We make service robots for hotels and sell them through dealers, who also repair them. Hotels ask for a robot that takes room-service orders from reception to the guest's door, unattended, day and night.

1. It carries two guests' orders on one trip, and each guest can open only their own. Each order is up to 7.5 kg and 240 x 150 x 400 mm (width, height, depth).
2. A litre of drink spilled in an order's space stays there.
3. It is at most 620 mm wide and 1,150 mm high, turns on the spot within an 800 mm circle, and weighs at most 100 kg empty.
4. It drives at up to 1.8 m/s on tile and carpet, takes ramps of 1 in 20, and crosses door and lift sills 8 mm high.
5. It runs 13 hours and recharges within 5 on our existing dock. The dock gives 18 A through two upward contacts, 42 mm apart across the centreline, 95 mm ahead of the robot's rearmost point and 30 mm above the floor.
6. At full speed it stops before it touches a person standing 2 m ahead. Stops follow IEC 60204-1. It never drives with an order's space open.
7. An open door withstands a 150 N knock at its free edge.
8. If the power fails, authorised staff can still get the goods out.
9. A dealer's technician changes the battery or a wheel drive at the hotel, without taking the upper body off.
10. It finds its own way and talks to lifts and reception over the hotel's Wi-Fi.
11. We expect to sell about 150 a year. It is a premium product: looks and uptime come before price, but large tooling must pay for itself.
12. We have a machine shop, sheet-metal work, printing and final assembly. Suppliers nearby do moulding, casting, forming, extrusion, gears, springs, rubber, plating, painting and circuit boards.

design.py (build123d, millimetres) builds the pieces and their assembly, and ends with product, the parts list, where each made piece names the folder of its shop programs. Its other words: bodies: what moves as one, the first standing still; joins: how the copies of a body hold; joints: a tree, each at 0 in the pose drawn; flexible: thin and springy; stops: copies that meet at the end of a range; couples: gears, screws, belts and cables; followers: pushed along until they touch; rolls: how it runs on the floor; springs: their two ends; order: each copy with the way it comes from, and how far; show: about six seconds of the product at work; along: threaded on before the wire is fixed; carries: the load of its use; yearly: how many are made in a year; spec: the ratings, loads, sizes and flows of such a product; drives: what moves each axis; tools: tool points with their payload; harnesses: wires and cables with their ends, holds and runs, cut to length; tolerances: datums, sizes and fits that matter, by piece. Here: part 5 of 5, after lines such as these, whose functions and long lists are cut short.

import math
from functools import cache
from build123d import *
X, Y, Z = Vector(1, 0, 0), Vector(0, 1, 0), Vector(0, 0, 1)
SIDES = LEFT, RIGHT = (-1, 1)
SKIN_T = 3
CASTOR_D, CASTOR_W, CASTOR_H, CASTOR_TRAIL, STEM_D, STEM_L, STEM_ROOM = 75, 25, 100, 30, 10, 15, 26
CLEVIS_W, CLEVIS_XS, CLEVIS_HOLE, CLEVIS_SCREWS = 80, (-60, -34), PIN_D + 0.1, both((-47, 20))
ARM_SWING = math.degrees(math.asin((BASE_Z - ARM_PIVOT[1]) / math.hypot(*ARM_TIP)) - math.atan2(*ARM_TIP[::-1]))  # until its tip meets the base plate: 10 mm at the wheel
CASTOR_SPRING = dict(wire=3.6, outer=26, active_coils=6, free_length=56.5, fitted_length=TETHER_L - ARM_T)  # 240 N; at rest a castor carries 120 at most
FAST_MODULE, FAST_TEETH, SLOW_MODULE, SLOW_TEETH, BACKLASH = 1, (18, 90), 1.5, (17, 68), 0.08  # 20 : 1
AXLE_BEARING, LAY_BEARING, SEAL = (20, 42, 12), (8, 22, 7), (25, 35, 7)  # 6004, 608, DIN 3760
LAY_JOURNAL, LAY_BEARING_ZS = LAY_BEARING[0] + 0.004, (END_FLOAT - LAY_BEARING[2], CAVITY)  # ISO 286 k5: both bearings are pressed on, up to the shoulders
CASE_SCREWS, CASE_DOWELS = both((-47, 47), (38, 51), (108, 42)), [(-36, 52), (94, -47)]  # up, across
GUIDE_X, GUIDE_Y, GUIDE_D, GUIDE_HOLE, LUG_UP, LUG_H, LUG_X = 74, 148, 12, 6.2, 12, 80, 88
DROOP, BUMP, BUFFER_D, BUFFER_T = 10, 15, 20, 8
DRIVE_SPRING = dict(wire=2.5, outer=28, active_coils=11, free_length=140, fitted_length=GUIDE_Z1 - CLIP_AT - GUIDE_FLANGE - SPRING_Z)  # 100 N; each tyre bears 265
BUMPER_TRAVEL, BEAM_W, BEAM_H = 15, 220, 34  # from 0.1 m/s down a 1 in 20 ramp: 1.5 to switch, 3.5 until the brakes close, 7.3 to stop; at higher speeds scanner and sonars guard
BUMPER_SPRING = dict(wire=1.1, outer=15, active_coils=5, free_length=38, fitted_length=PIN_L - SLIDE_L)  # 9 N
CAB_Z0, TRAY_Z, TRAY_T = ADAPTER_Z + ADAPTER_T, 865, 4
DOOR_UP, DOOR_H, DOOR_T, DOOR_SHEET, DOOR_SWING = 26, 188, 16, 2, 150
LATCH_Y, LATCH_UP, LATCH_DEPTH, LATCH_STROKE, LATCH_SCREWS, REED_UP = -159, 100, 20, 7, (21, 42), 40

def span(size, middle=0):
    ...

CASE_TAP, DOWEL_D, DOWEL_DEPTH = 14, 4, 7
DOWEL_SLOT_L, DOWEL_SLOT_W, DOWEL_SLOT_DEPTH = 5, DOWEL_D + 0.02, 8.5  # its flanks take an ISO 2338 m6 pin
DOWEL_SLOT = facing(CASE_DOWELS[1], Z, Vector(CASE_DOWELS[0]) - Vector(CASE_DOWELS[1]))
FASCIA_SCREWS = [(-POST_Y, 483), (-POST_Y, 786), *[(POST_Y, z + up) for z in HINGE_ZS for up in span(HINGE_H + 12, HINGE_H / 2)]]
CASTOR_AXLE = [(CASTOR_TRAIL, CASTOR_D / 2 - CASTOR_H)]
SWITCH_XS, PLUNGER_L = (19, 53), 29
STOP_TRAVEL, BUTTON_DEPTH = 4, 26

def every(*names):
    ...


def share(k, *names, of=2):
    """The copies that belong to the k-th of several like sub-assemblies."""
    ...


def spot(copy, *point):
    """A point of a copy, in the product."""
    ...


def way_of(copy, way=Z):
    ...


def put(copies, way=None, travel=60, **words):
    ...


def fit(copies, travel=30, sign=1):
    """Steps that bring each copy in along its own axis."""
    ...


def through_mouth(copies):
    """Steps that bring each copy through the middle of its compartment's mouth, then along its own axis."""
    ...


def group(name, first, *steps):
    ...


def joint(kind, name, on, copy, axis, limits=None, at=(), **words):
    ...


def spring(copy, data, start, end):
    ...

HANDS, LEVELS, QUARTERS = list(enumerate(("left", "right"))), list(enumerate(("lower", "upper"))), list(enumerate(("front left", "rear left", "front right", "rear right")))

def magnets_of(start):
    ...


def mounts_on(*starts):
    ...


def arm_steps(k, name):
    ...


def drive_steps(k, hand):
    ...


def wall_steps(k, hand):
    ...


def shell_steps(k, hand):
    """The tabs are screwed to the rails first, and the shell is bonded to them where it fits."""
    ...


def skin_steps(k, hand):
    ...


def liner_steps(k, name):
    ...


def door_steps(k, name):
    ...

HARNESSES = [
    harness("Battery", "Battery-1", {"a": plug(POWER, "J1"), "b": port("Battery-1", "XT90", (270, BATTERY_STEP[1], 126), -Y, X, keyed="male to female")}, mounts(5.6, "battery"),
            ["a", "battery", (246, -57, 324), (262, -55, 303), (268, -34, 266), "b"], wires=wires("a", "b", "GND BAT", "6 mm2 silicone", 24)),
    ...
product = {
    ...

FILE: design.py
    "joints": [
        *[one for k, hand in HANDS for one in (
            joint("slide", f"{hand} suspension", "chassis", f"Upper guide bush-{2 * k + 1}", Z, [-DROOP, BUMP], (0, 0, -LUG_H / 2)),
            joint("hinge", f"{hand} wheel", f"{hand} suspension", f"Axle-{k + 1}", Y),
            joint("hinge", f"{hand} layshaft", f"{hand} suspension", f"Layshaft-{k + 1}", Y),
            joint("hinge", f"{hand} rotor", f"{hand} suspension", f"Motor rotor-{k + 1}", Y),
            joint("slide", f"{hand} bumper switch", "chassis", f"Switch plunger-{k + 1}", X, [0, BUMPER_TRAVEL + 1], (SWITCH_XS[0] + 5, 0, 7)))],
        *[one for k, quarter in QUARTERS for one in (
            joint("hinge", f"{quarter} arm", "chassis", f"Arm pin-{k + 1}", -Y, [0, ARM_SWING], (0, 0, CLEVIS_W / 2)),
            joint("hinge", f"{quarter} swivel", f"{quarter} arm", f"Castor fork-{k + 1}", Z),
            joint("hinge", f"{quarter} castor", f"{quarter} swivel", f"Castor wheel-{k + 1}", Y, at=(CASTOR_TRAIL, 0, CASTOR_AXLE[0][1])))],
        *[one for k, tier in LEVELS for one in (
            joint("slide", f"{tier} latch", "chassis", f"Latch bolt-{k + 1}", Z, [0, LATCH_STROKE]),
            joint("hinge", f"{tier} door", "chassis", f"Door pan-{k + 1}", -Z, [0, DOOR_SWING], after={f"{tier} latch": LATCH_STROKE}, holds_by=share(k, "Latch bolt", "Latch tongue")))],
        joint("slide", "bumper", "chassis", "Bumper pin-1", X, [0, BUMPER_TRAVEL]),
        joint("slide", "tail cover", "chassis", "Skin magnet-5", X, [0, 300], loose=True),  # three magnets hold it until it is pulled off
        joint("hinge", "battery door", "chassis", "Pivot bush-1", Y, [0, 90], after={"tail cover": 300, "battery lock": 90}, holds_by=["Lock cam-1", "Deck-1"]),
        joint("hinge", "battery lock", "battery door", "Lock plug-1", X, [0, 90], holds_by=["Lock body-1", "Lock plug-1"]),
        joint("slide", "stop button", "chassis", "Stop head-1", way_of("Stop head-1", -Z), [0, STOP_TRAVEL], holds_by=["Stop body-1", "Stop head-1"]),
    ],
    "stops": [
        *[{"joint": f"{hand} suspension", "at": at, "between": [share(k, piece)[0], share(k, "Buffer")[end]]} for k, hand in HANDS for end, (at, piece) in enumerate(((-DROOP, "Gear case"), (BUMP, "Spring seat")))],
        *[{"joint": f"{quarter} arm", "at": at, "between": [f"Castor arm-{k + 1}", copy]} for k, quarter in QUARTERS for at, copy in ((0, f"Castor tether-{k + 1}"), (ARM_SWING, "Base plate-1"))],
        *[{"joint": f"{tier} door", "at": DOOR_SWING, "between": share(k, "Door pan", "Door buffer")[:2]} for k, tier in LEVELS],
        {"joint": "bumper", "at": 0, "between": ["Bumper pin-1", "Bumper guide-1"]},
        {"joint": "bumper", "at": BUMPER_TRAVEL, "between": ["Bumper beam-1", "Base plate-1"]},
        {"joint": "battery door", "at": 90, "between": ["Battery door-1", "Base plate-1"]},
    ],
    "couples": [one for k, hand in HANDS for one in (
        {"follows": f"{hand} layshaft", "drive": f"{hand} wheel", "ratio": -SLOW_TEETH[1] / SLOW_TEETH[0], "between": share(k, "Layshaft", "Axle gear")},
        {"follows": f"{hand} rotor", "drive": f"{hand} layshaft", "ratio": -FAST_TEETH[1] / FAST_TEETH[0], "between": share(k, "Motor pinion", "Lay gear")})],
    "followers": [{"joint": f"{hand} bumper switch", "between": [f"Switch plunger-{k + 1}", "Bumper beam-1"], "toward": -1} for k, hand in HANDS],
    "springs": [
        *[spring(copy, DRIVE_SPRING, f"{hand} suspension", "chassis") for k, hand in HANDS for copy in share(k, "Drive spring")],
        *[spring(f"Castor spring-{k + 1}", CASTOR_SPRING, f"{quarter} arm", "chassis") for k, quarter in QUARTERS],
        *[spring(copy, BUMPER_SPRING, "bumper", "chassis") for copy in every("Bumper spring")],
    ],
    "rolls": {"along": -X, "wheels": [*[[f"{hand} wheel", f"Drive wheel-{k + 1}"] for k, hand in HANDS], *[[f"{quarter} castor", f"Castor wheel-{k + 1}"] for k, quarter in QUARTERS]]},
    "drives": [
        *[{"joint": f"{hand} wheel", "by": share(k, "Motor stator", "Motor rotor"), "rated": 10, "peak": 20, "speed": 1030, "brake": True} for k, hand in HANDS],
        *[{"joint": f"{tier} latch", "by": share(k, "Latch body", "Latch bolt"), "rated": 20, "peak": 40, "speed": 15} for k, tier in LEVELS],
    ],
    "tools": [{"on": copy, "at": spot(copy, 0, 0, SKIN_T), "payload_kg": 7.5} for copy in every("Liner")],
    "carries": [{"on": [copy], "newtons": 75} for copy in every("Liner")],
    "spec": {"size": [700, 550, 1090], "grams": 87000, "volts": 25.6, "run_hours": 13,  # estimates: the width is over the side lasers of a 500 wide base, the mass a 62 kg base and a 25 kg cabinet
             "loads": [{"joint": f"{tier} door", "newtons": 150} for _, tier in LEVELS]},  # a knock on the open door
    "tolerances": {
        "Layshaft": {"features": [{"at": (0, 0, z + LAY_BEARING[2] / 2), "d": LAY_JOURNAL, "size": "js5"} for z in LAY_BEARING_ZS]},  # about the size as drawn: 8 k5
        "Gear case": {"features": [{"at": (*CASE_DOWELS[1], DOWEL_DEPTH / 2), "size": "H7", "position": 0.04}]},
        "Gear cover": {"features": [{"at": (DOWEL_SLOT * Pos(0, y, -DOWEL_SLOT_DEPTH / 2)).position, "place": 0.01} for y in span(DOWEL_SLOT_W)]},
    },
    "harnesses": HARNESSES,
    "order": [
        put("Base plate-1"), *fit(every("Base grommet") + every("Skin keeper")[:5]), *fit(every("Lower keeper screw")),
        put(every("Castor clevis"), -Z), *fit(every("Clevis screw"), 50), *[step for k, quarter in QUARTERS for step in arm_steps(k, f"{quarter} arm")],
        put(every("Battery runner"), Z), *fit(every("Runner screw"), 45),
        *[put(share(k, "Bumper switch", "Switch plunger"), Z) for k, _ in HANDS], *fit(every("Switch screw")),
        group("charge pads", "Charge cradle-1", put(every("Charge pad"), -Z), *fit(every("Pad screw", "Terminal screw")), *fit(every("Pad nut", "Terminal sleeve"), 90),
              *fit(every("Terminal washer"), 90), *fit(every("Terminal nut"), 90)),
        put("@charge pads", -Z, 100), *fit(every("Cradle screw")),
        put(share(1, "Sonar pair"), -Z), *fit(share(1, "Sonar screw"), 40),
        *[step for k, hand in HANDS for step in wall_steps(k, hand)], *fit(every("Wall bolt")),
        group("bulkhead", "Bulkhead-1", *fit(every("Bulkhead nut"))), put("@bulkhead", path=[X * -40, Z * 170]), *fit(every("Bulkhead screw")),
        put(every("Castor spring"), Z), put(every("Castor sleeve"), Z), *fit(every("Sleeve screw"), 50), *fit(every("Castor tether"), 70),
        *[put(share(k, "Castor head", "Castor fork", "Castor wheel", of=4), -Z) for k, _ in QUARTERS], *fit(every("Stem nut"), 70),
        *[step for k, hand in HANDS for step in drive_steps(k, hand)], *fit(every("Hanger washer"), 20), *fit(every("Hanger nut", "Hanger screw"), 20), *fit(every("Entry grommet")),
        group("bumper", "Bumper beam-1", *fit(every("Pin insert", "Sonar insert")), put(share(0, "Sonar pair"), -Z), *fit(share(0, "Sonar screw"), 40), put("Bumper skin-1", -X, 150),
              put(every("Bumper spring"), X, 120), put(every("Bumper guide"), X, 120), *fit(every("Bumper pin"), 120)),
        put("@bumper", -X, 150), *fit(every("Guide screw"), 45),
        *fit(every("Floor pillar", "Pan pillar")), put("Slot floor-1", Z, 150), *fit(every("Floor screw")),
        group("deck", "Deck-1", *fit(every("Skin keeper")[-2:]), *fit(every("Deck keeper screw")), put("Scanner-1", -Z),
              *fit(every("Scanner screw", "Roof pillar", "Deck grommet", "Wide grommet")), put("Slot roof-1", -Z, 100), *fit(every("Roof screw"))), put("@deck", Z, 170), *fit(every("Bay pillar", "Deck screw")),
        group("core", "Core tray-1", *fit(every("Core standoff"), 20, -1), *fit(every("Lid nut"), 5), put(every("Drive board", "Power board", "Computer"), Z), *fit(every("Core board screw"))),
        *fit(every("Fuse pillar")), put("@core", Z, 80), *fit(every("Core screw", "Fuse pillar screw", "Sonar board pillar", "Aerial") + mounts_on("Core", "Deck")),
        put("Sonar board-1", Z), *fit(every("Sonar board screw")),
        put("Battery-1", X, 320),
        group("battery door", "Battery door-1", put(every("Battery pad", "Door runner"), -X), *fit(every("Door runner screw")),
              put(["Lock body-1", "Lock plug-1"], X), put("Lock nut-1", -X), put("Lock cam-1", -X), *fit(every("Cam screw"))),
        put("@battery door", path=[Z * -5.5, X * 80]), *fit(every("Pivot bush"), 30, -1), *fit(every("Pivot screw")),
        put("Core lid-1", Z, 80), *fit(every("Lid screw")),
        group("cabinet floor", "Adapter plate-1", *fit(every("Skin keeper")[5:-2], 45), *fit(every("Upper keeper screw")), put("Service socket-1", -Z), *fit(every("Socket screw", "Adapter grommet") + mounts_on("Adapter")),
              put(every("Frame post", "Spine"), Z), *fit(every("Post foot screw"))),
        put("@cabinet floor", Z), *fit(every("Adapter screw")),
        *[step for k, hand in HANDS for step in (
            group(f"{hand} shelf rail", share(k, "Side rail")[1], *[put(copy, X * s) for copy, s in zip(share(k, "Shelf nut"), SIDES)]),
            put(f"@{hand} shelf rail", Y * SIDES[k]), put(share(k, "Side rail")[::2], Y * SIDES[k]))],
        *[put(copy, Z, TRAY_Z + 10 - z) for copy, (_, z) in zip(every("Fascia nut"), FASCIA_SCREWS)],
        put(every("Cross rail"), Z, 426), *fit(every("Side rail screw", "Cross rail screw") + mounts_on("Side", "Cross"), 40),
        put("Shelf-1", Y, 450), *fit(every("Shelf screw")),
        put("Spine spacer-1", Z), put("Top tray-1", Z), *fit(every("Post head screw", "Cabinet board pillar", "Tray grommet")), put("Cabinet board-1", Z), *fit(every("Cabinet board screw")), put("Rim-1", Z),
        group("dome", "Dome-1", put(every("Dome rib"), -Z), *fit(every("Dome insert")), put("Display frame-1", -Z, 170), *fit(every("Display insert")),
              *fit(["Display-1"], 220, -1), *fit(every("Display screw")), put("Operator panel-1", Z, 120), *fit(["Stop body-1", "Stop head-1"], 50), *fit(every("Push button"), 50),
              *fit(every("Button nut", "Speaker") + mounts_on("Operator")), put(every("Dome foot"), -Z), *fit(every("Foot screw"))),
        put("@dome", Z), *fit(every("Dome screw")),
        *[step for k, hand in HANDS for step in shell_steps(k, hand)],
        *[step for k, tier in LEVELS for step in liner_steps(k, tier)], *through_mouth(every("Liner washer")), *through_mouth(every("Liner screw", "Cover cap", "Roof cap")),
        group("front", "Fascia-1", *fit(every("Ledge nut", "Latch nut")), put(every("Hinge block", "Door gasket"), -X), *fit(every("Hinge screw", "Hinge pin", "Door buffer")), put(every("Door switch"), X),
              *[step for k, tier in LEVELS[::-1] for step in door_steps(k, tier)], *[put(share(k, "Latch body", "Latch bolt"), path=[Z * 8, X * 60]) for k, _ in LEVELS], *fit(every("Latch screw"), 35)),
        put("Tread-1", Z), put("@front", path=[X * -4, Y * -2, X * -150]), *fit(every("Fascia screw")),  # without power, staff who hold the screws' keyed bit take it off with the doors shut
        group("ledge", "Ledge-1", put("Tread-2", Z)), put("@ledge", -X, 100), put("Brow-1", -X, 100), *fit(every("Ledge screw"), 100),
        put("Belly pan-1", -Z), *fit(every("Pan screw")),
        group("nose", "Nose skin-1", put("Nose rib-1", X, 150), *magnets_of("Nose")), put("@nose", -X, 170),
        group("tail", "Tail frame-1", put(["Tail skin-1", "Rear band-1"], X, 170), *magnets_of("Tail")), put("@tail", X, 170),
        *[step for k, hand in HANDS for step in skin_steps(k, hand)],
        group("service panel", "Service panel-1", *magnets_of("Service")), put("@service panel", -Y),
    ],
    "show": [
        {"light": True, "seconds": 0.3},
        {"move": {"roll": 700}, "seconds": 2},
        {"move": {"lower latch": LATCH_STROKE, "upper latch": LATCH_STROKE}, "seconds": 0.5},
        {"move": {"lower door": DOOR_SWING, "upper door": DOOR_SWING}, "seconds": 1.3},
        {"move": {"lower door": 0, "upper door": 0}, "seconds": 1.2},
        {"move": {"lower latch": 0, "upper latch": 0}, "seconds": 0.5},
        {"move": {"roll": 1100}, "seconds": 1.3},
    ],
}
